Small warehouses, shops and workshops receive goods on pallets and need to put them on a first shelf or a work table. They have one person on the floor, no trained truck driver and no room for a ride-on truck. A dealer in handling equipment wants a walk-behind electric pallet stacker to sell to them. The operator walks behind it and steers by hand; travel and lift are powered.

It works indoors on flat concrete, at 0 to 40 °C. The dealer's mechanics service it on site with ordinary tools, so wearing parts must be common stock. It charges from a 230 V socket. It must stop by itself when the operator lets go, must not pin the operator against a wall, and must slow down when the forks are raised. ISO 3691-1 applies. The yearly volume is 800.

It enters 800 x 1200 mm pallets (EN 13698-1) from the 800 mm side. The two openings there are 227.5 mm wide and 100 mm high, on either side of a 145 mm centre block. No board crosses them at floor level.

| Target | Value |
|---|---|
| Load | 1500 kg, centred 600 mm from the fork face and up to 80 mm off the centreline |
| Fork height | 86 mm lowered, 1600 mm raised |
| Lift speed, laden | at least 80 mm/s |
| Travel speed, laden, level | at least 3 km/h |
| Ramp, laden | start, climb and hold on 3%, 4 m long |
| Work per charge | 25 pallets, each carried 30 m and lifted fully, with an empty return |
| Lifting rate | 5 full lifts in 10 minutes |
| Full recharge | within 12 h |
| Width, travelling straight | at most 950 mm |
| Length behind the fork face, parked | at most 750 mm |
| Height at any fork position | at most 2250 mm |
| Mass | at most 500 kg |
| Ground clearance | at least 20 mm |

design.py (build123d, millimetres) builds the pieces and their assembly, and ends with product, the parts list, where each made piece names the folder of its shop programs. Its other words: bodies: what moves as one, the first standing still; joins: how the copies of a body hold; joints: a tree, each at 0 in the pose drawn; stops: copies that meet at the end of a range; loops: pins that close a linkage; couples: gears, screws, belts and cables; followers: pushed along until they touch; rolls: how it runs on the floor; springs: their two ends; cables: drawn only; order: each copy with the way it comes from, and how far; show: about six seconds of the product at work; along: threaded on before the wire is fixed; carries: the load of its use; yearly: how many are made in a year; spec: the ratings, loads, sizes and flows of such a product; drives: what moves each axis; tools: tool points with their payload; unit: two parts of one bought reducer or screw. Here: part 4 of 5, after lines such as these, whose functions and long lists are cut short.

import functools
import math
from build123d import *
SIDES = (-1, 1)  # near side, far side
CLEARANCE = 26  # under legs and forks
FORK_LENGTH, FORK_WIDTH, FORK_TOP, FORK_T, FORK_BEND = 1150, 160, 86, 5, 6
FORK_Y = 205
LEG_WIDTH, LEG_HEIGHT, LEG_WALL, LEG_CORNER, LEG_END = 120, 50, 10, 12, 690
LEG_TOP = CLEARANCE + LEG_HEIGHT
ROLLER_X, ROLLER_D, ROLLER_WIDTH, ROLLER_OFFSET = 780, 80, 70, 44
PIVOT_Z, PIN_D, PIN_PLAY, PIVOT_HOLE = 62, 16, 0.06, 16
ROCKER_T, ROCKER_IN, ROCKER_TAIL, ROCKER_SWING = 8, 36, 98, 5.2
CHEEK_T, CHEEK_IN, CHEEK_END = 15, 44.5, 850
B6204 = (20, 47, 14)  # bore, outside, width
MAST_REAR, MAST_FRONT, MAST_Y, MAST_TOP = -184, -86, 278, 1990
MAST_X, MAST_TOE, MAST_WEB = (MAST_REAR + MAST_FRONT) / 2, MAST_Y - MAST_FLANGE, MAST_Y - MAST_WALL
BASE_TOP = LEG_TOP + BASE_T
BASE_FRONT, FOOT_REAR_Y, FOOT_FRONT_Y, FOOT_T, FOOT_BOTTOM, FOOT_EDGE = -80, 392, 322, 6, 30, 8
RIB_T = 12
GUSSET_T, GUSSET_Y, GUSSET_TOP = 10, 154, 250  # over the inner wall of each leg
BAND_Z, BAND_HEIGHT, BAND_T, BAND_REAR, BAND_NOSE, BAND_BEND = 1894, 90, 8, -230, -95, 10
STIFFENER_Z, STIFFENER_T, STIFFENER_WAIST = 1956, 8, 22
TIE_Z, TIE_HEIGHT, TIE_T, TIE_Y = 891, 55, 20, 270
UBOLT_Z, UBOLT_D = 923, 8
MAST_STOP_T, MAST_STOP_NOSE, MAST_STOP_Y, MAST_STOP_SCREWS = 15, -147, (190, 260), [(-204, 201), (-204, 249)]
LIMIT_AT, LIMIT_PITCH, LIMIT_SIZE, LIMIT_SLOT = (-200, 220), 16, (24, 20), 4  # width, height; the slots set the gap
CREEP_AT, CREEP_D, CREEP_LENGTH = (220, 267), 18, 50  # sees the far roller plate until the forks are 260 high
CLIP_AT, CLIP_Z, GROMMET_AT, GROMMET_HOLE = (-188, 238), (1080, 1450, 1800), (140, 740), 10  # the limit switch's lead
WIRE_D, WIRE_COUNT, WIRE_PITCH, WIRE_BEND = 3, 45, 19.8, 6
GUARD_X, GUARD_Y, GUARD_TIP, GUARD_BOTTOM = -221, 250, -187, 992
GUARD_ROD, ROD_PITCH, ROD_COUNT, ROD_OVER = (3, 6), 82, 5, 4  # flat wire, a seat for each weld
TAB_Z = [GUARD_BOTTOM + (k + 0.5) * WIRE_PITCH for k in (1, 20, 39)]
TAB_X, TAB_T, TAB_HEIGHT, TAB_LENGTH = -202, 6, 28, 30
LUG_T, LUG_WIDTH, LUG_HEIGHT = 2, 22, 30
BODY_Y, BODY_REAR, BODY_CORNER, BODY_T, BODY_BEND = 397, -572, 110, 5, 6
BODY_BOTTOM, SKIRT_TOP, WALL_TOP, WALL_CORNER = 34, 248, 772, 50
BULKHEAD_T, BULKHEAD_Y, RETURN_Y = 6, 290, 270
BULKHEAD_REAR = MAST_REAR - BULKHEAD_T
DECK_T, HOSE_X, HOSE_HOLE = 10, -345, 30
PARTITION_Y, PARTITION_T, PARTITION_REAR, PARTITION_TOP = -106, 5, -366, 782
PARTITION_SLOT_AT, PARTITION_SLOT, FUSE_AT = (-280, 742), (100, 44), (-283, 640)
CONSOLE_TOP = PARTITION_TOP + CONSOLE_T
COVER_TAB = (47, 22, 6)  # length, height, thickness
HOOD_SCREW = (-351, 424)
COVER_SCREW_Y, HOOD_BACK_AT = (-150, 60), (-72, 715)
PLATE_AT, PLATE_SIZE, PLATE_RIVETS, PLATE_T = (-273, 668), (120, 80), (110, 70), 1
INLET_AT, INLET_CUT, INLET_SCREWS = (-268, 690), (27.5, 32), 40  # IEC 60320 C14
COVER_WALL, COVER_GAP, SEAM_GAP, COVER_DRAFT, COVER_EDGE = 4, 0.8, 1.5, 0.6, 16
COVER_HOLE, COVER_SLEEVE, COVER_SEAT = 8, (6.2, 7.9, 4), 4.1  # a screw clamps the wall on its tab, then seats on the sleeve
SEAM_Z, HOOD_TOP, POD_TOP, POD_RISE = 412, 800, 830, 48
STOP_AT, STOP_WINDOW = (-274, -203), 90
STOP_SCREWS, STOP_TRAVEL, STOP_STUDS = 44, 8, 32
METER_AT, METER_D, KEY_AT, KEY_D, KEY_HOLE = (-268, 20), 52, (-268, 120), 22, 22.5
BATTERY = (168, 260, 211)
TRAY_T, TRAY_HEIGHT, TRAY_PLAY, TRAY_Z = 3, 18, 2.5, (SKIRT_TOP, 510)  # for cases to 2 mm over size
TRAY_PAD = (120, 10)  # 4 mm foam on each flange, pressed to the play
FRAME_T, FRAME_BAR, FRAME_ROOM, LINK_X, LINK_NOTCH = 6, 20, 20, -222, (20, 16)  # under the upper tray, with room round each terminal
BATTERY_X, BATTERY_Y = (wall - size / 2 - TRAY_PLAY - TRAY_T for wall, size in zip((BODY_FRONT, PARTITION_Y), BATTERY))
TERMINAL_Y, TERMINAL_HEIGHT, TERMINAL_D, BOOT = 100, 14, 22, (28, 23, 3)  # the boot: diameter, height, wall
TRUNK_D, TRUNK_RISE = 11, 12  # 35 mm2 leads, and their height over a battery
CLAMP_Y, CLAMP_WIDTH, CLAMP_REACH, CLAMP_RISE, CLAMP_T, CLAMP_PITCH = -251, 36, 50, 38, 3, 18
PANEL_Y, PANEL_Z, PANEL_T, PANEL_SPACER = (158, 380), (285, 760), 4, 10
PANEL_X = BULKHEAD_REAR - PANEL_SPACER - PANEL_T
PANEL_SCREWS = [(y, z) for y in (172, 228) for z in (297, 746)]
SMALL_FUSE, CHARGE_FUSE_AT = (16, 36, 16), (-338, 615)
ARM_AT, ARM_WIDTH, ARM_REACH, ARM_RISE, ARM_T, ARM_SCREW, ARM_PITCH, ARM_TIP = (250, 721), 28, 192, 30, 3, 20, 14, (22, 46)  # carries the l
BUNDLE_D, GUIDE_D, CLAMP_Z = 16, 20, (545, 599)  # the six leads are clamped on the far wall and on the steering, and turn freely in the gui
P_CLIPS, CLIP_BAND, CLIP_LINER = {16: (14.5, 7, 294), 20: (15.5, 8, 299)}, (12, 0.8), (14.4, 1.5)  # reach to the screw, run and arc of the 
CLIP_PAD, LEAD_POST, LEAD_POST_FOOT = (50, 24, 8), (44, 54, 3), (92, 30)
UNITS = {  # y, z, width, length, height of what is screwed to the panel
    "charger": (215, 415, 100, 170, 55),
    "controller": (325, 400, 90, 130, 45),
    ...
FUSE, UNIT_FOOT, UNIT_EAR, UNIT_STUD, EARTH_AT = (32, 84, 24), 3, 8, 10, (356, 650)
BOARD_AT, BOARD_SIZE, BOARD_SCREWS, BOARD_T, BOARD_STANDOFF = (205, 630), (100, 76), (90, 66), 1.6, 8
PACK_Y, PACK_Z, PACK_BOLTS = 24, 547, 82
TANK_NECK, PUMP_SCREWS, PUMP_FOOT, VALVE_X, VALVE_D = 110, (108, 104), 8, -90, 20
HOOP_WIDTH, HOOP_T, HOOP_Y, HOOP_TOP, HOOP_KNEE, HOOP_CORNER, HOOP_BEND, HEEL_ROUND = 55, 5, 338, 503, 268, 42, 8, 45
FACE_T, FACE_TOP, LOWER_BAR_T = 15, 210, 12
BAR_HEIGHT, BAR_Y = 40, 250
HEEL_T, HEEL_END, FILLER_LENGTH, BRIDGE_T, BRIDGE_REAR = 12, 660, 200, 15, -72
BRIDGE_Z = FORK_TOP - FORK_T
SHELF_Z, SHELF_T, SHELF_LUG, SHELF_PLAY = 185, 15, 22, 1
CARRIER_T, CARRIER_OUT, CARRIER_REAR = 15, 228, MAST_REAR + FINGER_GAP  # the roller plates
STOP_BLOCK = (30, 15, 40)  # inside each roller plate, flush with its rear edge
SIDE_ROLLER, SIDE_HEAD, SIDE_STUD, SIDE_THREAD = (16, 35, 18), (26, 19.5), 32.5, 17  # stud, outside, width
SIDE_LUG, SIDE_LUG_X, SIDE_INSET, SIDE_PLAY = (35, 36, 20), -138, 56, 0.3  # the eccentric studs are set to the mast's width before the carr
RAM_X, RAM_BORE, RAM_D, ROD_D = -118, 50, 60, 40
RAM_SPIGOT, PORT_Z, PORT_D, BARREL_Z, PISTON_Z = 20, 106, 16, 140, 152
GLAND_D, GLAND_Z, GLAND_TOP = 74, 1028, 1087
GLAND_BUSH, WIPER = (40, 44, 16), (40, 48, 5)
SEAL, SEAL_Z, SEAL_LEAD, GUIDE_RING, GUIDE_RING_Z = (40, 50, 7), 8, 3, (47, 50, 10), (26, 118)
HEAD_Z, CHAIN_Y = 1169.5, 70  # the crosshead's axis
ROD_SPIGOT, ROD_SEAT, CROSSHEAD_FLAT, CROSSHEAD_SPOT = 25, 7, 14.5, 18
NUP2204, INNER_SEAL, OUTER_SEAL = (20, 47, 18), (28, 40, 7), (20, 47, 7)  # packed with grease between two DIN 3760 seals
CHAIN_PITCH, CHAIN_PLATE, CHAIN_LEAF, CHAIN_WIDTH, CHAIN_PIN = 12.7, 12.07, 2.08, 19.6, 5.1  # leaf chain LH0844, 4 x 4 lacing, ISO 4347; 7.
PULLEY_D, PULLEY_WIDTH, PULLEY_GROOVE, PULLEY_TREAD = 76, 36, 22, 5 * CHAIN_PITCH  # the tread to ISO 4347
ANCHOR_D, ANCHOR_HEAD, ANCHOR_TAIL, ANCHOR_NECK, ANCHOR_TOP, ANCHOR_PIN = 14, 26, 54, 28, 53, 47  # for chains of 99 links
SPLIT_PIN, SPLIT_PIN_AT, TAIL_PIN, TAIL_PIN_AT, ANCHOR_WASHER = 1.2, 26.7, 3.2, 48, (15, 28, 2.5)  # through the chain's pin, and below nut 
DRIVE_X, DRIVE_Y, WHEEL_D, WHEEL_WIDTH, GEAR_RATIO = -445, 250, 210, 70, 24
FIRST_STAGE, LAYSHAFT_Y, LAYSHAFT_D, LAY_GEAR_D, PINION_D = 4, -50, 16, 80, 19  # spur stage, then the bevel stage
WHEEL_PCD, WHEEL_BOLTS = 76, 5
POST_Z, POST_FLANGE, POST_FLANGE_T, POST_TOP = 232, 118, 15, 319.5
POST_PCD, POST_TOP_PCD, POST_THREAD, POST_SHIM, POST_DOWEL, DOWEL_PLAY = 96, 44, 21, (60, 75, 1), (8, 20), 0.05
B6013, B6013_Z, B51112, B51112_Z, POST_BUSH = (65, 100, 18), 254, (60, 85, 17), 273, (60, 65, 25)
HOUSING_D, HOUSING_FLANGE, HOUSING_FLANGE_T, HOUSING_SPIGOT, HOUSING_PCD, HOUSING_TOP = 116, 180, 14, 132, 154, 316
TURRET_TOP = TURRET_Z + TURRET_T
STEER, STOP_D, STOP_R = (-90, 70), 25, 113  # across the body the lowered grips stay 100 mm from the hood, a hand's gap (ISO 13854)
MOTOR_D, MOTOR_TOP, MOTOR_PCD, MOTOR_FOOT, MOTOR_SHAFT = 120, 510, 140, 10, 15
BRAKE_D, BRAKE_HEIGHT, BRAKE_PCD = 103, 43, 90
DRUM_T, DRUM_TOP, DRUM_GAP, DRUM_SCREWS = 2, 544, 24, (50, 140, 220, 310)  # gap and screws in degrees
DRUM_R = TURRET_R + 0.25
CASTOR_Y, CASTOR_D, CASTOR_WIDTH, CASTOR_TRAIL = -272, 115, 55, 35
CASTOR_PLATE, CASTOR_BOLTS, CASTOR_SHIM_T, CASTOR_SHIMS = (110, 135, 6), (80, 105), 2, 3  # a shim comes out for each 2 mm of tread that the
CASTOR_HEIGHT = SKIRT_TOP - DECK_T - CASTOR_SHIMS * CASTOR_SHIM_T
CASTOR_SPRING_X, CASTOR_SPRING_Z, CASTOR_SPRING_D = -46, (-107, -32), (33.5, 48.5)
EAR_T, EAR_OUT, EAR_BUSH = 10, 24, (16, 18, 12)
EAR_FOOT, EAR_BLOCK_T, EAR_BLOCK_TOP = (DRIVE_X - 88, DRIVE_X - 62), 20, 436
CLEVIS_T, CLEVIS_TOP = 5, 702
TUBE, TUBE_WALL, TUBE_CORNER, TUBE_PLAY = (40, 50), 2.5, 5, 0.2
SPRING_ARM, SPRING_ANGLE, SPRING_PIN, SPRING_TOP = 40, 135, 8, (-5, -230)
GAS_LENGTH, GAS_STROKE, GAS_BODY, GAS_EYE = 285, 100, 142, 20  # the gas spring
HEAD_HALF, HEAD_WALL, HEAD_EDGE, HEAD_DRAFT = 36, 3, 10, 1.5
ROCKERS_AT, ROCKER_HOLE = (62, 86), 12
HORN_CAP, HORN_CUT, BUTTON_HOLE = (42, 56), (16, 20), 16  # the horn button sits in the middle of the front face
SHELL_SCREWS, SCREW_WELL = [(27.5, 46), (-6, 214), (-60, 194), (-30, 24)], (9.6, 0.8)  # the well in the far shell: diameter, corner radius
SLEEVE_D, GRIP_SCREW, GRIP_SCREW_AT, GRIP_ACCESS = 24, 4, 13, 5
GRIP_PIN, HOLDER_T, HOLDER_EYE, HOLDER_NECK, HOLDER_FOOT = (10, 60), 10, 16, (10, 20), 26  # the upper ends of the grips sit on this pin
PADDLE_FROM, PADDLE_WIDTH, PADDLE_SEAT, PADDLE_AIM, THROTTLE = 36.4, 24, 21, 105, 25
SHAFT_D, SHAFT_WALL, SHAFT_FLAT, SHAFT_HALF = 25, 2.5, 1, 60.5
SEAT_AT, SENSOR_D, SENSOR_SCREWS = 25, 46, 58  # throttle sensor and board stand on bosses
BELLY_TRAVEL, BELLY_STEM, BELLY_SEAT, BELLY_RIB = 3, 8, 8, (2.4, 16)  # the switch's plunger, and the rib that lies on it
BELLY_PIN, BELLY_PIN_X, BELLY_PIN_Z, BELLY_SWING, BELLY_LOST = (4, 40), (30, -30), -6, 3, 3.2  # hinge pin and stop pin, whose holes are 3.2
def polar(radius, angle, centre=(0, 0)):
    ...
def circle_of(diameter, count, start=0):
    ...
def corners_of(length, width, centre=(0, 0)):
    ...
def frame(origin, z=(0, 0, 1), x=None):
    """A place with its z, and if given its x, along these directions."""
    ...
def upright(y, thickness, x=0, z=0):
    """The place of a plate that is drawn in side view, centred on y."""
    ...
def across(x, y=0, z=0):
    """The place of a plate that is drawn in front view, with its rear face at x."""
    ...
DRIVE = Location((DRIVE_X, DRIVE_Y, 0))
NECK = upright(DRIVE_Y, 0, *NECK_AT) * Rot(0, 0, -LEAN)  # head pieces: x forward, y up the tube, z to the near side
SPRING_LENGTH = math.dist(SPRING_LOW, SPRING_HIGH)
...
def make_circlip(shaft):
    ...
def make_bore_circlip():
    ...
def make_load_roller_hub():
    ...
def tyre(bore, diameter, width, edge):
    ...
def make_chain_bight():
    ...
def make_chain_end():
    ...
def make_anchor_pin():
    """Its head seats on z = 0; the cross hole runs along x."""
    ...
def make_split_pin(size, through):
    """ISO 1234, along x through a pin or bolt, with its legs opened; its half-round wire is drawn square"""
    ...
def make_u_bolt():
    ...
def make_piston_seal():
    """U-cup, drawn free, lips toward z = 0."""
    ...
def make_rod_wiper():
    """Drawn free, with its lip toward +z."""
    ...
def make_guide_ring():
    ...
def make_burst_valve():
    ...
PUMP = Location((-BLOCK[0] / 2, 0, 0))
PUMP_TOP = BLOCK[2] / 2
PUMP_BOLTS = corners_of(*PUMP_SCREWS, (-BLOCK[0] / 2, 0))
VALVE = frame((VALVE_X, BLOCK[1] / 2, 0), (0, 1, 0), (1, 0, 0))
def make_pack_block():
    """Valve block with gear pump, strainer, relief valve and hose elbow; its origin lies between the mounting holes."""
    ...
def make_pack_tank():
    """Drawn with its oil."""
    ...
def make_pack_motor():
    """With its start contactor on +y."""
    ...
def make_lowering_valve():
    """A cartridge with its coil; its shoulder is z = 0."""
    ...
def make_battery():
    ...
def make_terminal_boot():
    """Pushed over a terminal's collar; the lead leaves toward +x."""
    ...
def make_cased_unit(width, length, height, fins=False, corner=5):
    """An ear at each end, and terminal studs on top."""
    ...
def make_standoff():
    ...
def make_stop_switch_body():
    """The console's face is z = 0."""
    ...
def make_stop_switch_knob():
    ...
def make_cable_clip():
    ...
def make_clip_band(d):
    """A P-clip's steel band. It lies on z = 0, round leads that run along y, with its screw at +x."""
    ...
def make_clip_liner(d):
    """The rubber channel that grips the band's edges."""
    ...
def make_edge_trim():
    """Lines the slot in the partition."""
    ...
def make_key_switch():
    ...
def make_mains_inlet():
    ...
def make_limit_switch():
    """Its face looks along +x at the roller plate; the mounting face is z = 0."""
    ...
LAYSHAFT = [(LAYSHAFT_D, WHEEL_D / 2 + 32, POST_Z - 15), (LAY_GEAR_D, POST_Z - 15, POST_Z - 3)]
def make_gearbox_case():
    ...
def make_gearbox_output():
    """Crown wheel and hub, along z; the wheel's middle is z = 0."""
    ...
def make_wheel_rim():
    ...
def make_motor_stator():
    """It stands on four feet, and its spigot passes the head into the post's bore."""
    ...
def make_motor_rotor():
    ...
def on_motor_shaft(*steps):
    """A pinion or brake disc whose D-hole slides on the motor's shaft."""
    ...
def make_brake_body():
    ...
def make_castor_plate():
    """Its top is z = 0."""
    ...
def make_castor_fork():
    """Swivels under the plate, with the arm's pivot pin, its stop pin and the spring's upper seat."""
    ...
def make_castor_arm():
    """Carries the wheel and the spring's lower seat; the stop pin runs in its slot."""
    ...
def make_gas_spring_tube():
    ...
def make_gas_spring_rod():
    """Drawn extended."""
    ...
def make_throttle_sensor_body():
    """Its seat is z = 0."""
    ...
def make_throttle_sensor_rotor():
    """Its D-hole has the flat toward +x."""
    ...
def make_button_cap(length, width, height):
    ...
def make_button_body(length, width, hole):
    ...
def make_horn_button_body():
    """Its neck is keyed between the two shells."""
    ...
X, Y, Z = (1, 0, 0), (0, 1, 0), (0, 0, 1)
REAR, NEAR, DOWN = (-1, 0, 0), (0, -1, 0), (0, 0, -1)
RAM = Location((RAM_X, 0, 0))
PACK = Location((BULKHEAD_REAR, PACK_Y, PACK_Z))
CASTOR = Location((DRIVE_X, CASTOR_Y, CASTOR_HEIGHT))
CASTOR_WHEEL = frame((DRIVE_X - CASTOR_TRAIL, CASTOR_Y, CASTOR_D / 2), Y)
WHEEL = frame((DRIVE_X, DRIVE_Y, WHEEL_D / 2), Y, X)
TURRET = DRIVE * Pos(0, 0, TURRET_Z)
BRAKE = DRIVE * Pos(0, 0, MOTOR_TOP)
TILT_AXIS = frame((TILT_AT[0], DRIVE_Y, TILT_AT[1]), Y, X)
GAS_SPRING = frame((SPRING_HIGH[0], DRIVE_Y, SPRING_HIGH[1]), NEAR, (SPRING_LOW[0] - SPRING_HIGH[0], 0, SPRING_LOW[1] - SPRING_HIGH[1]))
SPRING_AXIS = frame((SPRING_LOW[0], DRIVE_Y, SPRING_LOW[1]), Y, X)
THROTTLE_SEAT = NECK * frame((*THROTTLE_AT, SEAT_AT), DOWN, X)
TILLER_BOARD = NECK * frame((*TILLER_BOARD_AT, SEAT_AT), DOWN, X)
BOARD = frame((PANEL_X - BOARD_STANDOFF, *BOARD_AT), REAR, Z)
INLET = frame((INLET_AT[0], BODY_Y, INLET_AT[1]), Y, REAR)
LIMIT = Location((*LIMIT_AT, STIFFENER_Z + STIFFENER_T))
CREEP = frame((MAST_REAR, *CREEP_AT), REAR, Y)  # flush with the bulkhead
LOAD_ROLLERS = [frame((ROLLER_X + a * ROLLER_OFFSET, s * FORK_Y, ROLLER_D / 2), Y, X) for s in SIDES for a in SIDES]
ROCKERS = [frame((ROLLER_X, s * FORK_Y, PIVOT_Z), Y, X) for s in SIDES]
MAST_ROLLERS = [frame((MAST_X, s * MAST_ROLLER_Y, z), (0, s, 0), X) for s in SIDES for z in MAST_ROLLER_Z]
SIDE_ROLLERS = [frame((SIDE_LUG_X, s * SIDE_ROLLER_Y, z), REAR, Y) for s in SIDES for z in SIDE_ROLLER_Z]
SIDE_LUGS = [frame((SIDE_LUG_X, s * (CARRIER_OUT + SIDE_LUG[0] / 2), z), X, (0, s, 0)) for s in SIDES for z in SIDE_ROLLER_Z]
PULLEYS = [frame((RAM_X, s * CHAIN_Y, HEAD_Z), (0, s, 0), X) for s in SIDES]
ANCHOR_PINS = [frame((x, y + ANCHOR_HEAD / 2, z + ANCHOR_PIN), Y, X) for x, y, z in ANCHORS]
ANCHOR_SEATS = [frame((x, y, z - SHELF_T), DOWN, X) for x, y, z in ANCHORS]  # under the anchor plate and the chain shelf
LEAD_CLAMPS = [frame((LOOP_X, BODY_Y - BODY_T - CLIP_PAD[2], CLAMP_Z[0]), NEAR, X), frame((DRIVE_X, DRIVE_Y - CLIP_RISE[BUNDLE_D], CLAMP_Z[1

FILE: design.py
LEAD_GUIDE = frame((GUIDE_X, *ARM_AT), DOWN, Y)
CLIP_SCREWS = [at * Pos(P_CLIPS[d][0], 0, 2 * CLIP_BAND[1] + 0.2) for at, d in zip([*LEAD_CLAMPS, LEAD_GUIDE], (BUNDLE_D, BUNDLE_D, GUIDE_D))]
GRIPS = [NECK * seat for seat in GRIP_SEATS]
PADDLES = [NECK * frame((*THROTTLE_AT, -s * PADDLE_FROM), (0, 0, -s), (*polar(1, PADDLE_AIM), 0)) for s in SIDES]
STOP = Location((*STOP_AT, CONSOLE_TOP))
LIFT_ROCKERS, LOWER_ROCKERS = ([NECK * rocker_seats(-s)[k] for s in SIDES] for k in (0, 1))
TAB_Y = GUARD_Y - WIRE_D / 2 - LUG_T
COVER_SEATS = [*HOOD_SCREWS[:2], *COVER_SCREWS, HOOD_BACK]
LINK_Y = BODY_T - BODY_Y + TRUNK_D / 2 + 2.5  # the lead between the batteries rises here
LINK_WAY = (LINK_X - BATTERY_X, LINK_Y - BATTERY_Y + TERMINAL_Y, 0)
TRAY_PADS = [Pos(BATTERY_X, BATTERY_Y, z + TRAY_HEIGHT - TRAY_PAD[1] / 2) * Rot(0, 0, 90 * k) * across(-BATTERY[k % 2] / 2 - TRAY_PLAY) for z in TRAY_Z for k in range(4)]
TERMINALS = [frame((BATTERY_X, BATTERY_Y + s * TERMINAL_Y, top), Z, way) for top, onward in zip(BATTERY_TOPS, (REAR, Y)) for s, way in zip(SIDES, (LINK_WAY, onward))]


def both_ends(place, half):
    """Two places that look outward along an axis, half from its middle."""
    return [place * Rot(180, 0, 0) * Pos(0, 0, half), place * Pos(0, 0, half)]


def on_panel(y, z, height=0):
    return frame((PANEL_X - height, y, z), REAR, Z)


def on_partition(x, z, height=0):
    return frame((x, PARTITION_Y + PARTITION_T + height, z), Y, Z)


def copies(piece, places):
    return [place * piece for place in places]


if __name__ == "__main__":
    inner_6204, outer_6204 = bearing_rings(*B6204)
    inner_track, outer_track = track_roller_rings()
    side_stud, side_roller = side_roller_rings()
    inner_2204, outer_2204 = bearing_rings(*NUP2204, 29)
    inner_6013, outer_6013 = bearing_rings(*B6013)
    bearing_places = [end for roller in LOAD_ROLLERS for end in both_ends(roller, ROLLER_WIDTH / 2 - B6204[2])]
    assembly = Compound(children=[
        Pos() * make_body_shell(),  # Body shell-1
        across(BULKHEAD_REAR) * make_bulkhead(),  # Bulkhead-1
        Pos(0, 0, SKIRT_TOP - DECK_T) * make_deck(),  # Deck-1
        upright(PARTITION_Y + PARTITION_T / 2, PARTITION_T) * make_partition(),  # Partition-1
        Pos(0, 0, PARTITION_TOP) * make_console(),  # Console-1
        Pos(0, 0, TRAY_Z[1] - FRAME_T) * make_tray_frame(),  # Tray frame-1
        *copies(make_battery_tray(), [Pos(BATTERY_X, BATTERY_Y, z) for z in TRAY_Z]),  # Battery tray
        *copies(block(*(s * size / 2 for size in TRAY_PAD for s in SIDES), 0, TRAY_PLAY), TRAY_PADS),  # Tray pad
        *copies(make_screw("ISO4762", 6, 10), [Pos(*p, z + TRAY_T) for z in TRAY_Z for p in TRAY_SCREWS]),  # Tray screw
        *copies(make_cover_tab(), [*(upright(s * (BODY_Y - BODY_T - COVER_TAB[2] / 2), COVER_TAB[2], *HOOD_SCREW) for s in SIDES), *(across(BODY_REAR + BODY_T, y, SKIRT_TOP + COVER_TAB[1] / 2) for y in COVER_SCREW_Y), BACK_TAB]),  # Cover tab
        *copies(make_steering_stop(), [DRIVE * Pos(*polar(STOP_R, angle), SKIRT_TOP) for angle in STOP_ANGLES]),  # Steering stop
        Pos(0, 0, LEG_TOP) * make_base_plate(),  # Base plate-1
        frame((MAST_FRONT - RIB_T / 2, 0, LEG_TOP - LEG_HEIGHT / 2), NEAR, X) * make_base_rib(),  # Base rib-1
        *copies(make_foot_wall(), [frame((0, 0, (LEG_TOP + FOOT_BOTTOM) / 2), (0, 0, s), X) for s in SIDES]),  # Foot wall
        *copies(make_leg(), [Pos(MAST_REAR, s * FORK_Y, LEG_TOP - LEG_HEIGHT / 2) for s in SIDES]),  # Leg
        *copies(make_leg_gusset(), [upright(s * GUSSET_Y, GUSSET_T) for s in SIDES]),  # Leg gusset
        *copies(make_leg_cheek(), [upright(s * FORK_Y + a * (CHEEK_IN + CHEEK_T / 2), CHEEK_T) for s in SIDES for a in SIDES]),  # Leg cheek
        *copies(make_upright(), [frame((MAST_X, s * MAST_Y, BASE_TOP), Z, (-s, 0, 0)) for s in SIDES]),  # Upright
        Pos(0, 0, BAND_Z) * make_top_band(),  # Top band-1
        Pos(0, 0, STIFFENER_Z) * make_top_stiffener(),  # Top stiffener-1
        *copies(make_mast_stop(), [frame((0, 0, STIFFENER_Z - MAST_STOP_T / 2), (0, 0, s), X) for s in SIDES]),  # Mast stop
        *copies(make_screw("ISO4762", 8, 25), [frame((*p, STIFFENER_Z - MAST_STOP_T), DOWN) for p in MAST_STOP_HOLES]),  # Mast stop screw
        Pos(MAST_REAR - TIE_T / 2, 0, TIE_Z + TIE_HEIGHT / 2) * make_tie_bar(),  # Tie bar-1
        Pos(0, 0, TIE_Z) * make_anchor_plate(),  # Anchor plate-1
        *copies(make_guard_tab(), [upright(s * (TAB_Y - TAB_T / 2), TAB_T, MAST_REAR, z) for s in SIDES for z in TAB_Z]),  # Guard tab
        *copies(make_guard_lug(), [upright(s * (TAB_Y + LUG_T / 2), LUG_T, TAB_X, z) for s in SIDES for z in TAB_Z]),  # Guard lug
        *copies(make_guard_wire(), [Pos(0, 0, GUARD_BOTTOM + k * WIRE_PITCH) for k in range(WIRE_COUNT)]),  # Guard wire
        *copies(make_guard_rod(), [Pos(GUARD_X + (WIRE_D + GUARD_ROD[0]) / 2 - 0.02, (k - ROD_COUNT // 2) * ROD_PITCH, GUARD_BOTTOM - ROD_OVER) for k in range(ROD_COUNT)]),  # Guard rod
        *copies(make_screw("ISO7380", 6, 8), [frame((TAB_X, s * (TAB_Y + LUG_T), z), (0, s, 0)) for s in SIDES for z in TAB_Z]),  # Guard screw
        *copies(make_screw("ISO7380", 6, 12), COVER_SEATS),  # Cover screw
        upright(-BODY_Y - PLATE_T / 2, PLATE_T, *PLATE_AT) * make_rating_plate(),  # Rating plate-1
        *copies(make_rivet(3, BODY_T + PLATE_T), [frame((x, -BODY_Y - PLATE_T, z), NEAR) for x, z in corners_of(*PLATE_RIVETS, PLATE_AT)]),  # Plate rivet
        Pos() * make_hood(),  # Hood-1
        Pos() * make_lower_cover(),  # Lower cover-1
        *copies(make_rocker_plate(), [upright(s * FORK_Y + a * (ROCKER_IN + ROCKER_T / 2), ROCKER_T, ROLLER_X, PIVOT_Z) for s in SIDES for a in SIDES]),  # Rocker plate
        *copies(make_roller_axle(), LOAD_ROLLERS),  # Roller axle
        *copies(make_rocker_pin(), ROCKERS),  # Rocker pin
        *copies(make_circlip(PIN_D), [*(end for pin in ROCKERS for end in both_ends(pin, ROCKER_PIN["grooves"][1][1] + 0.05)), *both_ends(TILT_AXIS, TILLER_PIN["grooves"][1][1] + 0.05)]),  # Pin circlip
        *copies(make_load_roller_hub(), LOAD_ROLLERS),  # Load roller hub
        *copies(tyre(58, ROLLER_D, ROLLER_WIDTH, 4), LOAD_ROLLERS),  # Load roller tyre
        *copies(inner_6204, bearing_places),  # Load roller bearing inner ring
        *copies(outer_6204, bearing_places),  # Load roller bearing outer ring
        *copies(ring(20.1, 28, 0.9), [end for roller in LOAD_ROLLERS for end in both_ends(roller, ROLLER_WIDTH / 2 + 0.05)]),  # Roller shim
        *copies(make_castor_shim(), [CASTOR * Pos(0, 0, k * CASTOR_SHIM_T) for k in range(CASTOR_SHIMS)]),  # Castor shim
        CASTOR * make_castor_plate(),  # Castor plate-1
        CASTOR * make_castor_fork(),  # Castor fork-1
        CASTOR * make_castor_arm(),  # Castor arm-1
        CASTOR * Pos(CASTOR_SPRING_X, 0, CASTOR_SPRING_Z[0]) * ring(*CASTOR_SPRING_D, CASTOR_SPRING_Z[1] - CASTOR_SPRING_Z[0]),  # Castor spring-1
        CASTOR_WHEEL * tyre(20.1, CASTOR_D, CASTOR_WIDTH, 6),  # Castor wheel-1
        *copies(make_screw("ISO4017", 10, 25), [frame((*p, CASTOR_HEIGHT - CASTOR_PLATE[2]), DOWN) for p in CASTOR_HOLES]),  # Castor bolt
        *copies(make_fork(), [Pos(0, s * FORK_Y) for s in SIDES]),  # Fork
        *copies(make_fork_tip(), [Pos(0, s * FORK_Y) for s in SIDES]),  # Fork tip
        *copies(make_heel_plate(), [upright(s * FORK_Y + a * (FORK_WIDTH / 2 - FORK_T - HEEL_T / 2), HEEL_T) for s in SIDES for a in SIDES]),  # Heel plate
        *copies(make_heel_filler(), [Pos(0, s * FORK_Y + a * (FORK_WIDTH / 2 - FORK_T - HEEL_T + FORK_BEND / 2), BRIDGE_Z - FORK_BEND / 2) for s in SIDES for a in SIDES]),  # Heel filler
        *copies(make_heel_bridge(), [Pos(0, s * FORK_Y, BRIDGE_Z) for s in SIDES]),  # Heel bridge
        across(-FACE_T) * make_face_plate(),  # Face plate-1
        Pos(LOWER_BAR_T / 2 - FACE_T, 0, (CLEARANCE + BRIDGE_Z) / 2) * make_lower_bar(),  # Lower bar-1
        Pos() * make_hoop(),  # Hoop-1
        Pos(-FACE_T / 2, 0, HOOP_TOP - HOOP_T - BAR_HEIGHT / 2) * make_upper_bar(),  # Upper bar-1
        *copies(make_roller_plate(), [upright(s * (CARRIER_OUT - CARRIER_T / 2), CARRIER_T) for s in SIDES]),  # Roller plate
        Pos(0, 0, SHELF_Z) * make_chain_shelf(),  # Chain shelf-1
        *copies(make_stub_axle(), MAST_ROLLERS),  # Stub axle
        *copies(inner_track, MAST_ROLLERS),  # Mast roller inner ring
        *copies(outer_track, MAST_ROLLERS),  # Mast roller
        *copies(make_stop_block(), [Pos(CARRIER_REAR + STOP_BLOCK[0] / 2, s * (CARRIER_OUT - CARRIER_T - STOP_BLOCK[1] / 2), STOP_BLOCK_TOP) for s in SIDES]),  # Stop block
        *copies(make_side_lug(), SIDE_LUGS),  # Side lug
        *copies(side_stud, SIDE_ROLLERS),  # Side roller stud
        *copies(side_roller, SIDE_ROLLERS),  # Side roller
        *copies(make_nut(SIDE_ROLLER[0]), [at * frame((0, 0, -SIDE_LUG[2]), DOWN, Y) for at in SIDE_ROLLERS]),  # Side roller nut
        RAM * make_ram_base(),  # Ram base-1
        RAM * make_ram_barrel(),  # Ram barrel-1
        RAM * make_ram_gland(),  # Ram gland-1
        RAM * ring(GLAND_BUSH[0], GLAND_BUSH[1] + 0.04, GLAND_BUSH[2], GLAND_TOP - WIPER[2] - GLAND_BUSH[2]),  # Gland bush-1
        RAM * Pos(0, 0, GLAND_TOP - WIPER[2]) * make_rod_wiper(),  # Rod wiper-1
        RAM * Pos(0, 0, PISTON_Z) * make_piston(),  # Piston-1
        RAM * Pos(0, 0, PISTON_Z + SEAL_Z + 1) * make_piston_seal(),  # Piston seal-1
        *copies(make_guide_ring(), [RAM * Pos(0, 0, PISTON_Z + z + 0.1) for z in GUIDE_RING_Z]),  # Guide ring
        RAM * make_ram_rod(),  # Ram rod-1
        RAM * PORT * make_burst_valve(),  # Burst valve-1
        RAM * Pos(0, 0, UBOLT_Z) * make_u_bolt(),  # U-bolt-1
        *copies(make_lock_nut(8), [NECK * frame((*SPRING_TOP, -TUBE[1] / 2), DOWN), *(frame((MAST_REAR - TIE_T, s * UBOLT_Y, UBOLT_Z), REAR) for s in SIDES)]),  # Lock nut
        upright(0, 0, RAM_X, HEAD_Z) * make_crosshead(),  # Crosshead-1
        RAM * Pos(0, 0, HEAD_Z + CROSSHEAD_FLAT) * make_screw("ISO4762", 10, 50),  # Crosshead screw-1
        *copies(make_chain_pulley(), PULLEYS),  # Chain pulley
        *copies(inner_2204, [at * Pos(0, 0, -NUP2204[2] / 2) for at in PULLEYS]),  # Pulley bearing inner ring
        *copies(outer_2204, [at * Pos(0, 0, -NUP2204[2] / 2) for at in PULLEYS]),  # Pulley bearing outer ring
        *copies(make_circlip(NUP2204[0]), [at * Pos(0, 0, NUP2204[2] / 2 + 0.05) for at in PULLEYS]),  # Crosshead circlip
        *copies(make_bore_circlip(), [at * Pos(0, 0, NUP2204[2] / 2 + 0.05) for at in PULLEYS]),  # Pulley circlip
        *copies(make_shaft_seal(*INNER_SEAL), [at * Pos(0, 0, -PULLEY_WIDTH / 2) for at in PULLEYS]),  # Pulley inner seal
        *copies(make_shaft_seal(*OUTER_SEAL), [at * frame((0, 0, PULLEY_WIDTH / 2), DOWN) for at in PULLEYS]),  # Pulley outer seal
        *copies(make_chain_bight(), [upright(s * CHAIN_Y, 0, RAM_X, HEAD_Z) for s in SIDES]),  # Chain bight
        *copies(make_chain_end(), [upright(y, 0, x, z + ANCHOR_PIN) for x, y, z in ANCHORS]),  # Chain end
        *copies(make_chain_anchor(), [Pos(*a) for a in ANCHORS]),  # Chain anchor
        *copies(make_anchor_pin(), ANCHOR_PINS),  # Anchor pin
        *copies(make_split_pin(SPLIT_PIN, CHAIN_PIN), [at * Pos(0, 0, -SPLIT_PIN_AT) for at in ANCHOR_PINS]),  # Split pin
        *copies(make_nut(ANCHOR_D), [at for a, seat in zip(ANCHORS, ANCHOR_SEATS) for at in (Pos(*a), seat * Pos(0, 0, ANCHOR_WASHER[2]))]),  # Anchor nut
        *copies(ring(*ANCHOR_WASHER), ANCHOR_SEATS),  # Anchor washer
        *copies(make_nut(ANCHOR_D, ANCHOR_D / 2), [seat * Pos(0, 0, ANCHOR_WASHER[2] + NUTS[ANCHOR_D][1]) for seat in ANCHOR_SEATS]),  # Anchor lock nut
        *copies(make_split_pin(TAIL_PIN, ANCHOR_D), [Pos(x, y, z - TAIL_PIN_AT) for x, y, z in ANCHORS]),  # Anchor split pin
        PACK * make_pack_block(),  # Power pack block-1
        PACK * make_pack_tank(),  # Power pack tank-1
        PACK * PUMP * ring(TANK_NECK + 7.95, TANK_NECK + 9.6, 12, -PUMP_TOP - 15),  # Tank clamp-1
        PACK * PUMP * make_pack_motor(),  # Pump motor-1
        PACK * VALVE * make_lowering_valve(),  # Lowering valve-1
        *copies(make_screw("ISO4017", 10, 25), [*(frame((MAST_REAR, PACK_Y + s * PACK_BOLTS / 2, PACK_Z), X) for s in SIDES), *(DRIVE * Pos(*p, SKIRT_TOP + HOUSING_FLANGE_T) for p in circle_of(HOUSING_PCD, 6))]),  # Hexagon bolt M10
        DRIVE * make_gearbox_case(),  # Gearbox case-1
        DRIVE * on_motor_shaft((PINION_D, POST_Z - 15.9, POST_Z + 4.1)),  # Gearbox input-1
        DRIVE * Pos(0, LAYSHAFT_Y) * stack(*LAYSHAFT),  # Gearbox layshaft-1
        WHEEL * make_gearbox_output(),  # Gearbox output-1
        WHEEL * make_wheel_rim(),  # Drive wheel rim-1
        WHEEL * tyre(160, WHEEL_D, WHEEL_WIDTH, 8),  # Drive wheel tyre-1
        *copies(make_screw("ISO4017", 8, 20), [WHEEL * Pos(*p, 14) for p in circle_of(WHEEL_PCD, WHEEL_BOLTS)]),  # Wheel bolt
        DRIVE * make_steering_post(),  # Steering post-1
        DRIVE * make_steering_housing(),  # Steering housing-1
        DRIVE * Pos(0, 0, B6013_Z) * inner_6013,  # Steering bearing inner ring-1
        DRIVE * Pos(0, 0, B6013_Z) * outer_6013,  # Steering bearing outer ring-1
        DRIVE * ring(POST_SHIM[0] + 0.1, *POST_SHIM[1:], B6013_TOP),  # Post shim-1
        DRIVE * ring(B51112[0], B51112[1], 5, B51112_Z),  # Thrust bearing shaft washer-1
        DRIVE * ring(B51112[0] + 2, B51112[1], B51112[2] - 5, B51112_Z + 5),  # Thrust bearing housing washer-1
        DRIVE * ring(POST_BUSH[0] + 0.03, POST_BUSH[1] + 0.04, POST_BUSH[2], BUSH_Z),  # Steering bush-1
        DRIVE * NIPPLE * stack((8, -5.5, 0.2), (10, 0.2, 4), (4.5, 4, 8), (6.5, 8, 12)),  # Grease nipple-1
        TURRET * make_steering_head(),  # Steering head-1
        *copies(make_screw("ISO10642", 8, 30), [*(DRIVE * Pos(*p, POST_Z + POST_FLANGE_T - 0.05) for p in GEARBOX_SCREWS), *(DRIVE * Pos(*p, TURRET_TOP - 0.05) for p in POST_SCREWS)]),  # Post screw
        DRIVE * Pos(*POST_DOWEL_AT, POST_TOP - POST_DOWEL[1] / 2) * make_dowel(*POST_DOWEL),  # Post dowel-1
        *copies(make_tiller_ear(), [upright(DRIVE_Y + s * (EAR_OUT - EAR_T / 2), EAR_T) for s in SIDES]),  # Tiller ear
        Pos(sum(EAR_FOOT) / 2, DRIVE_Y, TURRET_TOP) * make_ear_block(),  # Ear block-1
        DRIVE * make_motor_stator(),  # Traction motor stator-1
        DRIVE * make_motor_rotor(),  # Traction motor rotor-1
        *copies(make_screw("ISO4762", 6, 20), [*(DRIVE * Pos(*p, TURRET_TOP + MOTOR_FOOT) for p in MOTOR_FEET), *(on_panel(*p) for p in PANEL_SCREWS), *(PACK * Pos(*p, PUMP_TOP + PUMP_FOOT) for p in PUMP_BOLTS)]),  # Cap screw M6
        BRAKE * make_brake_body(),  # Brake body-1
        BRAKE * on_motor_shaft((76, 0.1, 7.1), (30, 7.1, 20)),  # Brake disc-1
        BRAKE * Pos(*BRAKE_SCREWS[0], BRAKE_HEIGHT) * make_screw("ISO4762", 5, 50),  # Brake screw-1
        BRAKE * Pos(0, 0, BRAKE_HEIGHT) * make_lead_post(),  # Lead post-1
        *copies(make_screw("ISO4762", 5, 55), [BRAKE * Pos(*p, BRAKE_HEIGHT + LEAD_POST[2]) for p in BRAKE_SCREWS[1:]]),  # Long brake screw
        TURRET * make_steering_drum(),  # Steering drum-1
        *copies(make_screw("ISO7380", 5, 10), [*(TURRET * drum_screw(angle, DRUM_R + DRUM_T) for angle in DRUM_SCREWS), *(STOP * Pos(0, s * STOP_SCREWS / 2) for s in SIDES)]),  # Button screw M5
        *copies(stack((EAR_BUSH[1] + 0.04, 1 - EAR_BUSH[2], 0), (24, 0, 0.9), bore=EAR_BUSH[0] + 0.02), both_ends(TILT_AXIS, EAR_OUT)),  # Tiller bush
        TILT_AXIS * make_tiller_pin(),  # Tiller pin-1
        frame((SENSOR_AT[0], DRIVE_Y + EAR_OUT, SENSOR_AT[1]), NEAR) * ring(0, 8, 22),  # Tiller switch-1
        frame((SENSOR_AT[0], DRIVE_Y + EAR_OUT - EAR_T, SENSOR_AT[1]), NEAR) * make_nut(8, 4),  # Tiller switch nut-1
        *copies(make_clevis_plate(), [upright(DRIVE_Y + s * (TUBE[1] + CLEVIS_T) / 2, CLEVIS_T) for s in SIDES]),  # Clevis plate
        NECK * make_tiller_tube(),  # Tiller tube-1
        NECK * make_grip_sleeve(),  # Grip sleeve-1
        NECK * Pos(0, 0, -HOLDER_T / 2) * make_grip_holder(),  # Grip holder-1
        NECK * Pos(*THROTTLE_AT, -GRIP_PIN[1] / 2) * make_dowel(*GRIP_PIN),  # Grip pin-1
        *copies(make_set_screw(GRIP_SCREW, 20), [NECK * at * Pos(0, 0, 0.24) for at in GRIP_SCREWS]),  # Grip screw
        GAS_SPRING * make_gas_spring_tube(),  # Gas spring tube-1
        GAS_SPRING * Pos(SPRING_LENGTH - GAS_LENGTH, 0) * make_gas_spring_rod(),  # Gas spring rod-1
        SPRING_AXIS * make_spring_pin(),  # Spring pin-1
        *copies(make_circlip(SPRING_PIN), both_ends(SPRING_AXIS, SPRING_AXLE["grooves"][1][1] + 0.05)),  # Spring pin circlip
        NECK * Pos(*SPRING_TOP, TUBE[1] / 2) * make_screw("ISO7380", SPRING_PIN, 60),  # Spring screw-1
        *copies(ring(SPRING_PIN + 0.2, 13, 17.3), both_ends(GAS_SPRING, 5.1)),  # Long spacer
        *copies(ring(SPRING_PIN + 0.2, 13, 8.8), both_ends(SPRING_AXIS, 5.1)),  # Short spacer
        NECK * make_near_head_shell(),  # Near head shell-1
        NECK * make_far_head_shell(),  # Far head shell-1

        *copies(make_screw("TAPPING", 4.2, 16), [NECK * frame((*p, -HEAD_WALL), DOWN) for p in SHELL_SCREWS]),  # Shell screw
        GRIPS[0] * make_near_grip_core(),  # Near grip core-1
        GRIPS[1] * make_far_grip_core(),  # Far grip core-1
        GRIPS[0] * make_near_grip(),  # Near grip-1
        GRIPS[1] * make_far_grip(),  # Far grip-1
        NECK * THROTTLE_AXIS * make_throttle_shaft(),  # Throttle shaft-1
        *copies(make_throttle_paddle(), PADDLES),  # Throttle paddle
        *copies(make_circlip(SHAFT_D), both_ends(NECK * THROTTLE_AXIS * Rot(0, 0, 90), PADDLE_CLIP[1] + 0.05)),  # Paddle circlip
        THROTTLE_SEAT * make_throttle_sensor_body(),  # Throttle sensor body-1
        THROTTLE_SEAT * Rot(0, 0, -PADDLE_AIM) * make_throttle_sensor_rotor(),  # Throttle sensor rotor-1
        TILLER_BOARD * make_tiller_board(),  # Tiller board-1
        *copies(make_screw("TAPPING", 2.9, 9.5), [NECK * frame((*p, SEAT_AT - grip), DOWN) for points, grip in ((SEAT_SCREWS, 3), (TILLER_BOARD_POSTS, BOARD_T)) for p in points]),  # Head screw
        NECK * BELLY * stack((22, -22, -HEAD_WALL - 0.4), (BUTTON_HOLE, -HEAD_WALL - 0.4, 0), (22, 0, 3), bore=BELLY_STEM + 0.1),  # Belly switch body-1
        NECK * BELLY * ring(0, BELLY_STEM, 24, BELLY_SEAT - 24),  # Belly switch plunger-1
        NECK * BELLY * make_belly_pad(),  # Belly pad-1
        *copies(make_dowel(*BELLY_PIN), [NECK * Pos(*p, -BELLY_PIN[1] / 2) for p in BELLY_PINS]),  # Belly pin
        NECK * HORN * make_horn_button_body(),  # Horn button body-1
        NECK * HORN * make_button_cap(*HORN_CAP, 4),  # Horn button cap-1
        *copies(make_button_body(30, 13, ROCKER_HOLE), LIFT_ROCKERS + LOWER_ROCKERS),  # Rocker switch body
        *copies(make_button_cap(30, 13, 6), LIFT_ROCKERS),  # Lift rocker
        *copies(make_button_cap(30, 13, 4), LOWER_ROCKERS),  # Lower rocker
        *copies(make_battery(), [Pos(BATTERY_X, BATTERY_Y, z + TRAY_T) for z in TRAY_Z]),  # Battery
        *copies(make_terminal_boot(), TERMINALS),  # Terminal boot
        *copies(make_battery_clamp(), [Pos(BULKHEAD_REAR, CLAMP_Y, z) for z in BATTERY_TOPS]),  # Battery clamp
        *copies(make_screw("ISO4762", 5, 8), [frame((BULKHEAD_REAR - CLAMP_T, *p), REAR) for p in CLAMP_SCREWS]),  # Clamp screw
        across(PANEL_X) * make_electrical_panel(),  # Electrical panel-1
        *copies(ring(6.4, 12, PANEL_SPACER), [across(BULKHEAD_REAR - PANEL_SPACER, *p) for p in PANEL_SCREWS]),  # Panel spacer
        on_panel(*UNITS["charger"][:2]) * make_cased_unit(*UNITS["charger"][2:], fins=True),  # Charger-1
        on_panel(*UNITS["controller"][:2]) * make_cased_unit(*UNITS["controller"][2:]),  # Traction controller-1
        on_panel(*UNITS["contactor"][:2]) * make_cased_unit(*UNITS["contactor"][2:]),  # Main contactor-1
        on_partition(*FUSE_AT) * make_cased_unit(*FUSE),  # Main fuse-1
        on_partition(*CHARGE_FUSE_AT) * make_cased_unit(*SMALL_FUSE),  # Charge fuse-1
        on_panel(*UNITS["control fuse"][:2]) * make_cased_unit(*SMALL_FUSE),  # Control fuse-1
        on_panel(*UNITS["traction fuse"][:2]) * make_cased_unit(*UNITS["traction fuse"][2:]),  # Traction fuse-1
        Pos(PANEL_X, *ARM_AT) * make_cable_arm(),  # Cable arm-1
        LEAD_CLAMPS[0] * Pos(P_CLIPS[BUNDLE_D][0], 0, -CLIP_PAD[2]) * make_clip_pad(),  # Clip pad-1
        *copies(make_clip_band(BUNDLE_D), LEAD_CLAMPS),  # Lead clamp
        *copies(make_clip_liner(BUNDLE_D), LEAD_CLAMPS),  # Lead clamp liner
        LEAD_GUIDE * make_clip_band(GUIDE_D),  # Lead guide-1
        LEAD_GUIDE * make_clip_liner(GUIDE_D),  # Lead guide liner-1
        *copies(make_screw("ISO4762", 5, 8), CLIP_SCREWS),  # Clip screw
        on_panel(*UNITS["horn"][:2]) * make_cased_unit(*UNITS["horn"][2:], corner=27),  # Horn-1
        *copies(make_screw("ISO4762", 4, 8), [*(on_panel(*p, UNIT_FOOT) for p in UNIT_SCREWS + ARM_SCREWS), *(on_partition(*p, UNIT_FOOT) for p in FUSE_SCREWS)]),  # Cap screw M4
        BOARD * make_interlock_board(),  # Interlock board-1
        *copies(make_standoff(), [on_panel(*p) for p in BOARD_POSTS]),  # Board standoff
        *copies(make_screw("ISO4762", 3, 6), [on_panel(*p, BOARD_STANDOFF + BOARD_T) for p in BOARD_POSTS]),  # Board screw
        INLET * make_mains_inlet(),  # Mains inlet-1
        *copies(make_screw("ISO10642", 3, 8), [INLET * Pos(s * INLET_SCREWS / 2, 0, 2.96) for s in SIDES]),  # Inlet screw
        STOP * make_stop_switch_body(),  # Emergency stop body-1
        STOP * stack((18, -20, 20), (8, 20, 32)),  # Emergency stop plunger-1
        STOP * make_stop_switch_knob(),  # Emergency stop button-1
        Pos(*KEY_AT, POD_TOP) * make_key_switch(),  # Key switch-1
        Pos(*METER_AT, POD_TOP) * stack((METER_D - 3, -36, -16), (METER_D, -16, 0), (METER_D + 6, 0, 5)),  # Battery meter-1
        Pos(*KEY_AT, POD_TOP - COVER_WALL - 4) * make_nut(KEY_D),  # Key switch nut-1
        Pos(*METER_AT, POD_TOP - COVER_WALL - 6) * ring(METER_D, METER_D + 10, 6),  # Meter ring nut-1
        *copies(ring(*COVER_SLEEVE, -COVER_SLEEVE[2]), COVER_SEATS),  # Cover sleeve
        on_panel(*EARTH_AT) * ring(4.3, 8, 0.5),  # Earth lock washer-1
        on_panel(*EARTH_AT, 0.5) * make_ring_terminal(),  # Earth lug-1
        on_panel(*EARTH_AT, 1.3) * make_screw("ISO4762", 4, 8),  # Earth stud-1
        LIMIT * make_limit_switch(),  # Lift limit switch-1
        *copies(make_screw("ISO4762", 4, 25), [Pos(*p, STIFFENER_Z + STIFFENER_T + LIMIT_SIZE[1]) for p in LIMIT_SCREWS]),  # Limit switch screw
        CREEP * ring(0, CREEP_D, CREEP_LENGTH),  # Creep switch-1
        frame((BULKHEAD_REAR, *CREEP_AT), REAR, Y) * make_nut(CREEP_D),  # Creep switch nut-1
        *copies(make_cable_clip(), [Pos(*CLIP_AT, z) for z in CLIP_Z]),  # Cable clip
        across(BULKHEAD_REAR, *GROMMET_AT) * stack((10.8, -1.5, 0), (GROMMET_HOLE, 0, BULKHEAD_T), (14, BULKHEAD_T, BULKHEAD_T + 2), bore=6),  # Grommet-1
        Pos(HOSE_X, 0, SKIRT_TOP) * stack((HOSE_HOLE + 3, -DECK_T - 2, -DECK_T), (HOSE_HOLE, -DECK_T, 0), (HOSE_HOLE + 7, 0, 2), bore=20),  # Hose grommet-1
        upright(PARTITION_Y + PARTITION_T / 2, PARTITION_T, *PARTITION_SLOT_AT) * make_edge_trim(),  # Edge trim-1
    ])


# ---------------------------------------------------------------- product

S235, S355, C45 = "mild steel S235", "structural steel S355", "steel C45"
BLACK, ORANGE, GREY, ZINC = "#17191b paint", "#f2590d plastic", "#55585c plastic", "zinc steel"


def made(material, finish, *names, **more):
    return {name: {"folder": name.lower().replace(" ", "_"), "material": material, "finish": finish, **more} for name in names}


def bought(name, material, finish, grams, **more):
    return {"bought": name, "material": material, "finish": finish, "grams": grams, **more}


def plated(name):
    return {"bought": name, "finish": ZINC}


def thread(male, d, pitch, start, end):
    return {"male": male, "d": d, "pitch": pitch, "from": list(start), "to": list(end)}


def n(name, *numbers):
    """Copies of a piece by their numbers."""
    return [f"{name}-{k}" for k in numbers]


def first(count, name):
    return n(name, *range(1, count + 1))


def one(*names):
    return [f"{name}-1" for name in names]


def joined(kind, piece, *others):
    return [[piece, other, kind] for other in others]


def pairs(kind, these, those):
    return [[a, b, kind] for a, b in zip(these, those)]


def put(names, way=None, travel=60, **more):
    step = {"put": [names] if isinstance(names, str) else names, **more}
    return step if way is None else {**step, "from": list(way), "travel": travel}


def group(name, *steps):
    return {"group": name, "steps": list(steps)}


def spot(place, *local):
    return [round(v, 3) for v in (place * Pos(*local)).position]


def aim(place):
    return [round(v, 6) for v in place.z_axis.direction]


def hinge(name, on, place, **more):
    return {"name": name, "type": "hinge", "on": on, "moves": name, "at": spot(place, 0, 0, 0), "axis": aim(place), **more}


def slide(name, on, moves, place, low, high, **more):
    return {"name": name, "type": "slide", "on": on, "moves": moves, "at": spot(place, 0, 0, 0), "axis": aim(place), "range": [low, high], **more}


def side(s):
    return (0, s, 0)


GEARBOX = "wheel drive gearbox, two-stage bevel reducer 24:1"
MOTOR = "traction motor, separately excited brushed DC 24 V 750 W 2100 rpm at full field, 3300 at most, with suppression"
BRAKE_NAME = "spring-applied brake 8 N m, 24 V, bore 15"
CASTOR_NAME = "spring-loaded swivel castor, 115 x 55 polyurethane, 500 kg; at the wheel 1500 N preload, 100 N/mm, 6 mm travel"
ROLLER_NAME = "track roller NUTR35-X, 35 x 72 x 29, cylindrical tread, sealed and greased"
SIDE_ROLLER_NAME = "eccentric stud track roller CFES16 UU, 35 x 18, cylindrical tread, M16x1.5 stud, sealed and greased"
CLAMP_NAME, GUIDE_NAME = (f"P-clip {d} mm, band 12 wide, rubber-lined steel, M5" for d in (BUNDLE_D, GUIDE_D))
POT_NAME = "hollow-shaft throttle potentiometer 5k, bore 25, spring return to centre 0.15 N m"
BELLY_NAME = "changeover plunger switch 24 V, spring return 15 N, trips at 0.8 of 3 mm, 16 mm hole"
CHAIN_NAME = "leaf chain LH0844, 44.5 kN"
SPRING_NAME = "gas spring with eyes 8/18, stroke 100, length 285, 700 N"
STOP_NAME = "emergency stop battery disconnect switch 24 V 250 A, latching, push-pull"
ROCKER_NAME = "snap-in momentary rocker switch 24 V 3 A, sealed, 12 mm hole"

PIECES = {
    **made(S235, BLACK, "Body shell", "Bulkhead", "Deck", "Partition", "Battery tray", "Cover tab", "Tray frame", "Foot wall", "Top band", "Top stiffener"),
    **made(S235, BLACK, "Console", "Guard tab", "Guard wire", "Guard rod", "Guard lug", "Tiller tube", "Clip pad"),
    **made(S355, BLACK, "Base plate", "Base rib", "Leg", "Leg cheek", "Tie bar", "Anchor plate", "Rocker plate", "Fork", "Heel plate", "Face plate", "Upper bar"),
    **made(S355, BLACK, "Roller plate", "Chain shelf", "Stub axle", "Ram base", "Ram barrel", "Ram gland", "Steering head", "Tiller ear", "Clevis plate"),
    **made(S355, BLACK, "Hoop", "Heel filler", "Heel bridge", "Leg gusset", "Steering stop", "Ear block", "Grip sleeve", "Grip holder", "Fork tip", "Mast stop"),
    **made(S355, BLACK, "Lower bar", "Side lug", "Stop block"),
    **made("case-hardening steel 16MnCr5", BLACK, "Upright"),
    **made(S235, ZINC, "Battery clamp", "Electrical panel", "Cable arm", "Lead post", "Castor shim"),
    **made(S355, ZINC, "Near grip core", "Far grip core"),
    **made(S355, "blackened steel", "Steering housing"),
    **made(C45, ZINC, "Roller axle", "Rocker pin", "Tiller pin", "Chain pulley"),
    **made("aluminium 6061-T6", "aluminium", "Throttle shaft"),
    **made(C45, "blackened steel", "Steering post"),
    **made(C45, "steel", "Piston"),
    **made(C45, "chrome", "Ram rod"),
    **made("alloy steel 42CrMo4", ZINC, "Crosshead", "Chain anchor", "Spring pin"),
    **made("steel DC01", BLACK, "Steering drum"),
    **made("aluminium 5052-H32", "#202224 paint", "Rating plate"),
    **made("ABS", ORANGE, "Hood", "Lower cover"),
    **made("ABS", "#f58220 plastic", "Throttle paddle"),
    **made("ABS", GREY, "Near head shell", "Far head shell"),
    **made("ABS", "#c8243c plastic", "Belly pad"),
    **made("foam", "#222224 plastic", "Near grip", "Far grip"),
    **made("FR4", "green", "Interlock board", "Tiller board"),
    "Guard screw": plated("ISO7380 M6x8 with thread lock"),
    "Cover screw": plated("ISO7380 M6x12 with nylon locking patch"),
    "Plate rivet": plated("RIVET 3x6"),
    "Castor bolt": plated("ISO4017 M10x25 with thread lock"),
    "Tray screw": plated("ISO4762 M6x10 with thread lock"),
    "Mast stop screw": plated("ISO4762 M8x25 with thread lock"),
    "Side roller nut": plated("ISO4035 M16x1.5 with thread lock"),
    "Post dowel": {"bought": "ISO2338 8x20"},
    "Grip pin": {"bought": "ISO2338 10x60"},
    "Belly pin": {"bought": "ISO2338 4x40"},
    "Lock nut": plated("ISO7040 M8"),
    "Tiller switch nut": plated("ISO4035 M8x1"),
    "Earth stud": plated("ISO4762 M4x8"),
    "Crosshead screw": plated("ISO4762 M10x50 with thread lock"),
    "Anchor pin": bought("leaf chain anchor pin 5 x 30 for LH0844, hardened, 1.2 mm cross hole", "alloy steel 42CrMo4", "blackened steel", 5.4),
    "Split pin": bought("opened split pin ISO1234 1.2 x 10, in 5 mm pin, zinc-plated steel", "mild steel", ZINC, 0.08, flexible=True),
    "Anchor split pin": bought("opened split pin ISO1234 3.2 x 25, in 14 mm pin, zinc-plated steel", "mild steel", ZINC, 1.6, flexible=True),
    "Anchor nut": plated("ISO4032 M14"),
    "Anchor lock nut": plated("ISO4035 M14"),
    "Anchor washer": plated("ISO7089 M14"),
    "Hexagon bolt M10": plated("ISO4017 M10x25 with thread lock"),
    "Cap screw M6": plated("ISO4762 M6x20 with thread lock"),
    "Cap screw M4": plated("ISO4762 M4x8 with thread lock"),
    "Wheel bolt": plated("ISO4017 M8x20 with thread lock"),
    "Post screw": {"bought": "ISO10642 M8x30 with thread lock"},
    "Brake screw": plated("ISO4762 M5x50 with thread lock"),
    "Long brake screw": plated("ISO4762 M5x55 with thread lock"),
    "Clip screw": plated("ISO4762 M5x8 with thread lock"),
    "Button screw M5": plated("ISO7380 M5x10 with thread lock"),
    "Spring screw": plated("ISO7380 M8x60"),
    "Grip screw": {"bought": "ISO4026 M4x20 with thread lock"},
    "Shell screw": plated("TAPPING 4.2x16"),
    "Head screw": plated("TAPPING 2.9x9.5"),
    "Clamp screw": plated("ISO4762 M5x8 with thread lock"),
    "Board screw": plated("ISO4762 M3x6 with thread lock"),
    "Limit switch screw": plated("ISO4762 M4x25 with thread lock"),
    "Load roller bearing inner ring": {"bought": "BEARING 6204"},
    "Load roller bearing outer ring": {"bought": "BEARING 6204"},
    "Spring pin circlip": bought("shaft circlip DIN 471 8 x 0.8, groove 7.6 x 0.9", "spring steel", "blackened steel", 0.2, flexible=True),
    "Pin circlip": bought("shaft circlip DIN 471 16 x 1, groove 15.2 x 1.1", "spring steel", "blackened steel", 0.7, flexible=True),
    "Crosshead circlip": bought("shaft circlip DIN 471 20 x 1.2, groove 19 x 1.3", "spring steel", "blackened steel", 1.3, flexible=True),
    "Paddle circlip": bought("shaft circlip DIN 471 25 x 1.2, groove 23.9 x 1.3", "spring steel", "blackened steel", 1.9, flexible=True),
    "Pulley circlip": bought("bore circlip DIN 472 47 x 1.75, groove 49.5 x 1.85", "spring steel", "blackened steel", 6, flexible=True),
    "Roller shim": bought("shim ring DIN 988 20 x 28 x 0.9", "steel", "steel", 2),
    "Load roller hub": bought("polyurethane load roller 80 x 70, for two 6204 bearings", "steel", "steel", 600),
    "Load roller tyre": bought("polyurethane load roller 80 x 70, for two 6204 bearings", "polyurethane", "#d9b93c plastic", 200),
    "Castor plate": bought(CASTOR_NAME, "steel", ZINC, 800),
    "Castor fork": bought(CASTOR_NAME, "steel", ZINC, 2400),
    "Castor arm": bought(CASTOR_NAME, "steel", ZINC, 1000),
    "Castor spring": bought(CASTOR_NAME, "spring steel", "blackened steel", 360),
    "Castor wheel": bought(CASTOR_NAME, "polyurethane on cast iron", "#d9b93c plastic", 1700),
    "Mast roller inner ring": bought(ROLLER_NAME, "bearing steel", "steel", 120),
    "Mast roller": bought(ROLLER_NAME, "bearing steel", "steel", 500),
    "Side roller stud": bought(SIDE_ROLLER_NAME, "bearing steel", "blackened steel", 95, threads=[thread(True, SIDE_ROLLER[0], 1.5, (0, 0, SIDE_THREAD - SIDE_STUD), (0, 0, -SIDE_STUD))]),
    "Side roller": bought(SIDE_ROLLER_NAME, "bearing steel", "steel", 75),
    "Pulley inner seal": bought("rotary shaft seal 28 x 40 x 7, type A, nbr", "rubber", "black rubber", 9.9),
    "Pulley outer seal": bought("rotary shaft seal 20 x 47 x 7, type A, nbr", "rubber", "black rubber", 18),
    "Pulley bearing inner ring": bought("cylindrical roller bearing NUP2204, 20 x 47 x 18", "bearing steel", "steel", 45),
    "Pulley bearing outer ring": bought("cylindrical roller bearing NUP2204, 20 x 47 x 18", "bearing steel", "blackened steel", 105),
    "Steering bearing inner ring": bought("ball bearing 6013, 65 x 100 x 18", "bearing steel", "steel", 150),
    "Steering bearing outer ring": bought("ball bearing 6013, 65 x 100 x 18", "bearing steel", "steel", 290),
    "Thrust bearing shaft washer": bought("single-direction thrust bearing 60 x 85 x 17, greased", "bearing steel", "steel", 100),
    "Thrust bearing housing washer": bought("single-direction thrust bearing 60 x 85 x 17, greased", "bearing steel", "steel", 180),
    "Post shim": bought("shim ring DIN 988 60 x 75 x 1", "steel", "steel", 12),
    "Steering bush": bought("wrapped composite bush 60 x 65 x 25", "steel, bronze and PTFE", "bronze", 90),
    "Gland bush": bought("wrapped composite bush 40 x 44 x 16", "steel, bronze and PTFE", "bronze", 32),
    "Tiller bush": bought("flanged composite bush 16 x 18 x 12", "steel, bronze and PTFE", "bronze", 6),
    "Rod wiper": bought("rod wiper seal 40 x 48 x 5, steel cased", "rubber NBR", "black rubber", 6),
    "Piston seal": bought("hydraulic piston seal 40 x 50 x 7, polyurethane u-cup, 400 bar", "polyurethane rubber", "blue", 5),
    "Guide ring": bought("split guide band 47 x 50 x 10", "PTFE", "#6b4a2b plastic", 5, flexible=True),
    "Grease nipple": bought("grease nipple DIN 71412 A M8x1", "steel", ZINC, 5, threads=[thread(True, 8, 1, (0, 0, 0), (0, 0, -5.5))]),
    "Burst valve": bought("hose burst valve M16x1.5 with its own face seal and hose fitting, 350 bar", "steel", ZINC, 160, threads=[thread(True, PORT_D, 1.5, (0, 0, 0), (0, 0, -12))]),
    "U-bolt": bought("U-bolt M8 for 60 mm tube", "steel", ZINC, 120, threads=[thread(True, UBOLT_D, 1.25, (MAST_REAR - RAM_X, s * UBOLT_Y, 0), (MAST_REAR - TIE_T - 12 - RAM_X, s * UBOLT_Y, 0)) for s in SIDES]),
    "Chain bight": bought(CHAIN_NAME, "steel", "blackened steel", 340),
    "Chain end": bought(CHAIN_NAME, "steel", "blackened steel", 30),
    "Power pack block": bought("power pack valve block with 2.2 ml gear pump, check, relief (180 bar) and flow valves", "aluminium and steel", "aluminium", 3600, threads=[
        *(thread(False, 10, 1.5, (0, s * PACK_BOLTS / 2, 0), (-21, s * PACK_BOLTS / 2, 0)) for s in SIDES),
        *(thread(False, 6, 1, (*p, PUMP_TOP), (*p, PUMP_TOP - 14)) for p in PUMP_BOLTS), thread(False, VALVE_D, 1.5, spot(VALVE, 0, 0, 0), spot(VALVE, 0, 0, -26))]),
    "Power pack tank": bought("power pack tank 5 l, with ISO VG32 oil", "HDPE", "#e8e6dc plastic", 5000),
    "Tank clamp": bought("worm-drive band clamp 110 to 130", "stainless steel", "stainless steel", 30),
    "Pump motor": bought("pump motor, DC 24 V 2.2 kW 2800 rpm S3 15%, with start contactor", "steel", "black paint", 8000),
    "Lowering valve": bought("solenoid lowering valve 24 V 20 W, normally closed, M20x1.5 cartridge", "steel", "black plastic", 400, threads=[thread(True, VALVE_D, 1.5, (0, 0, 0), (0, 0, -24))]),
    "Gearbox case": bought(GEARBOX, "cast iron", "#4a4f55 paint", 6500, threads=[thread(False, 8, 1.25, (*p, POST_Z), (*p, POST_Z - 17)) for p in GEARBOX_SCREWS]),
    "Gearbox input": bought(GEARBOX, "steel", "steel", 17),
    "Gearbox layshaft": bought(GEARBOX, "steel", "steel", 600),
    "Gearbox output": bought(GEARBOX, "steel", "steel", 2600, threads=[thread(False, 8, 1.25, (*p, 6), (*p, -10)) for p in circle_of(WHEEL_PCD, WHEEL_BOLTS)]),
    "Drive wheel rim": bought("polyurethane drive wheel 210 x 70, five holes", "cast iron", "#4a4f55 paint", 2600),
    "Drive wheel tyre": bought("polyurethane drive wheel 210 x 70, five holes", "polyurethane", "#d9b93c plastic", 1200),
    "Traction motor stator": bought(MOTOR, "steel", "black paint", 6000, threads=[thread(False, 5, 0.8, (*p, MOTOR_TOP), (*p, MOTOR_TOP - 10)) for p in BRAKE_SCREWS]),
    "Traction motor rotor": bought(MOTOR, "steel", "copper", 4000),
    "Brake body": bought(BRAKE_NAME, "steel", ZINC, 1350),
    "Brake disc": bought(BRAKE_NAME, "steel", "blackened steel", 150),
    "Tiller switch": bought("inductive proximity switch M8x1, 24 V, 2 mm range", "stainless steel", "stainless steel", 12, threads=[thread(True, 8, 1, (0, 0, 0), (0, 0, 22))]),
    "Gas spring tube": bought(SPRING_NAME, "steel", "black paint", 108),
    "Gas spring rod": bought(SPRING_NAME, "steel", "chrome", 76),
    "Long spacer": bought("spacer sleeve 8.2 x 13 x 17.3", "steel", ZINC, 11),
    "Short spacer": bought("spacer sleeve 8.2 x 13 x 8.8", "steel", ZINC, 6),
    "Panel spacer": bought("spacer sleeve 6.4 x 12 x 10", "steel", ZINC, 6),
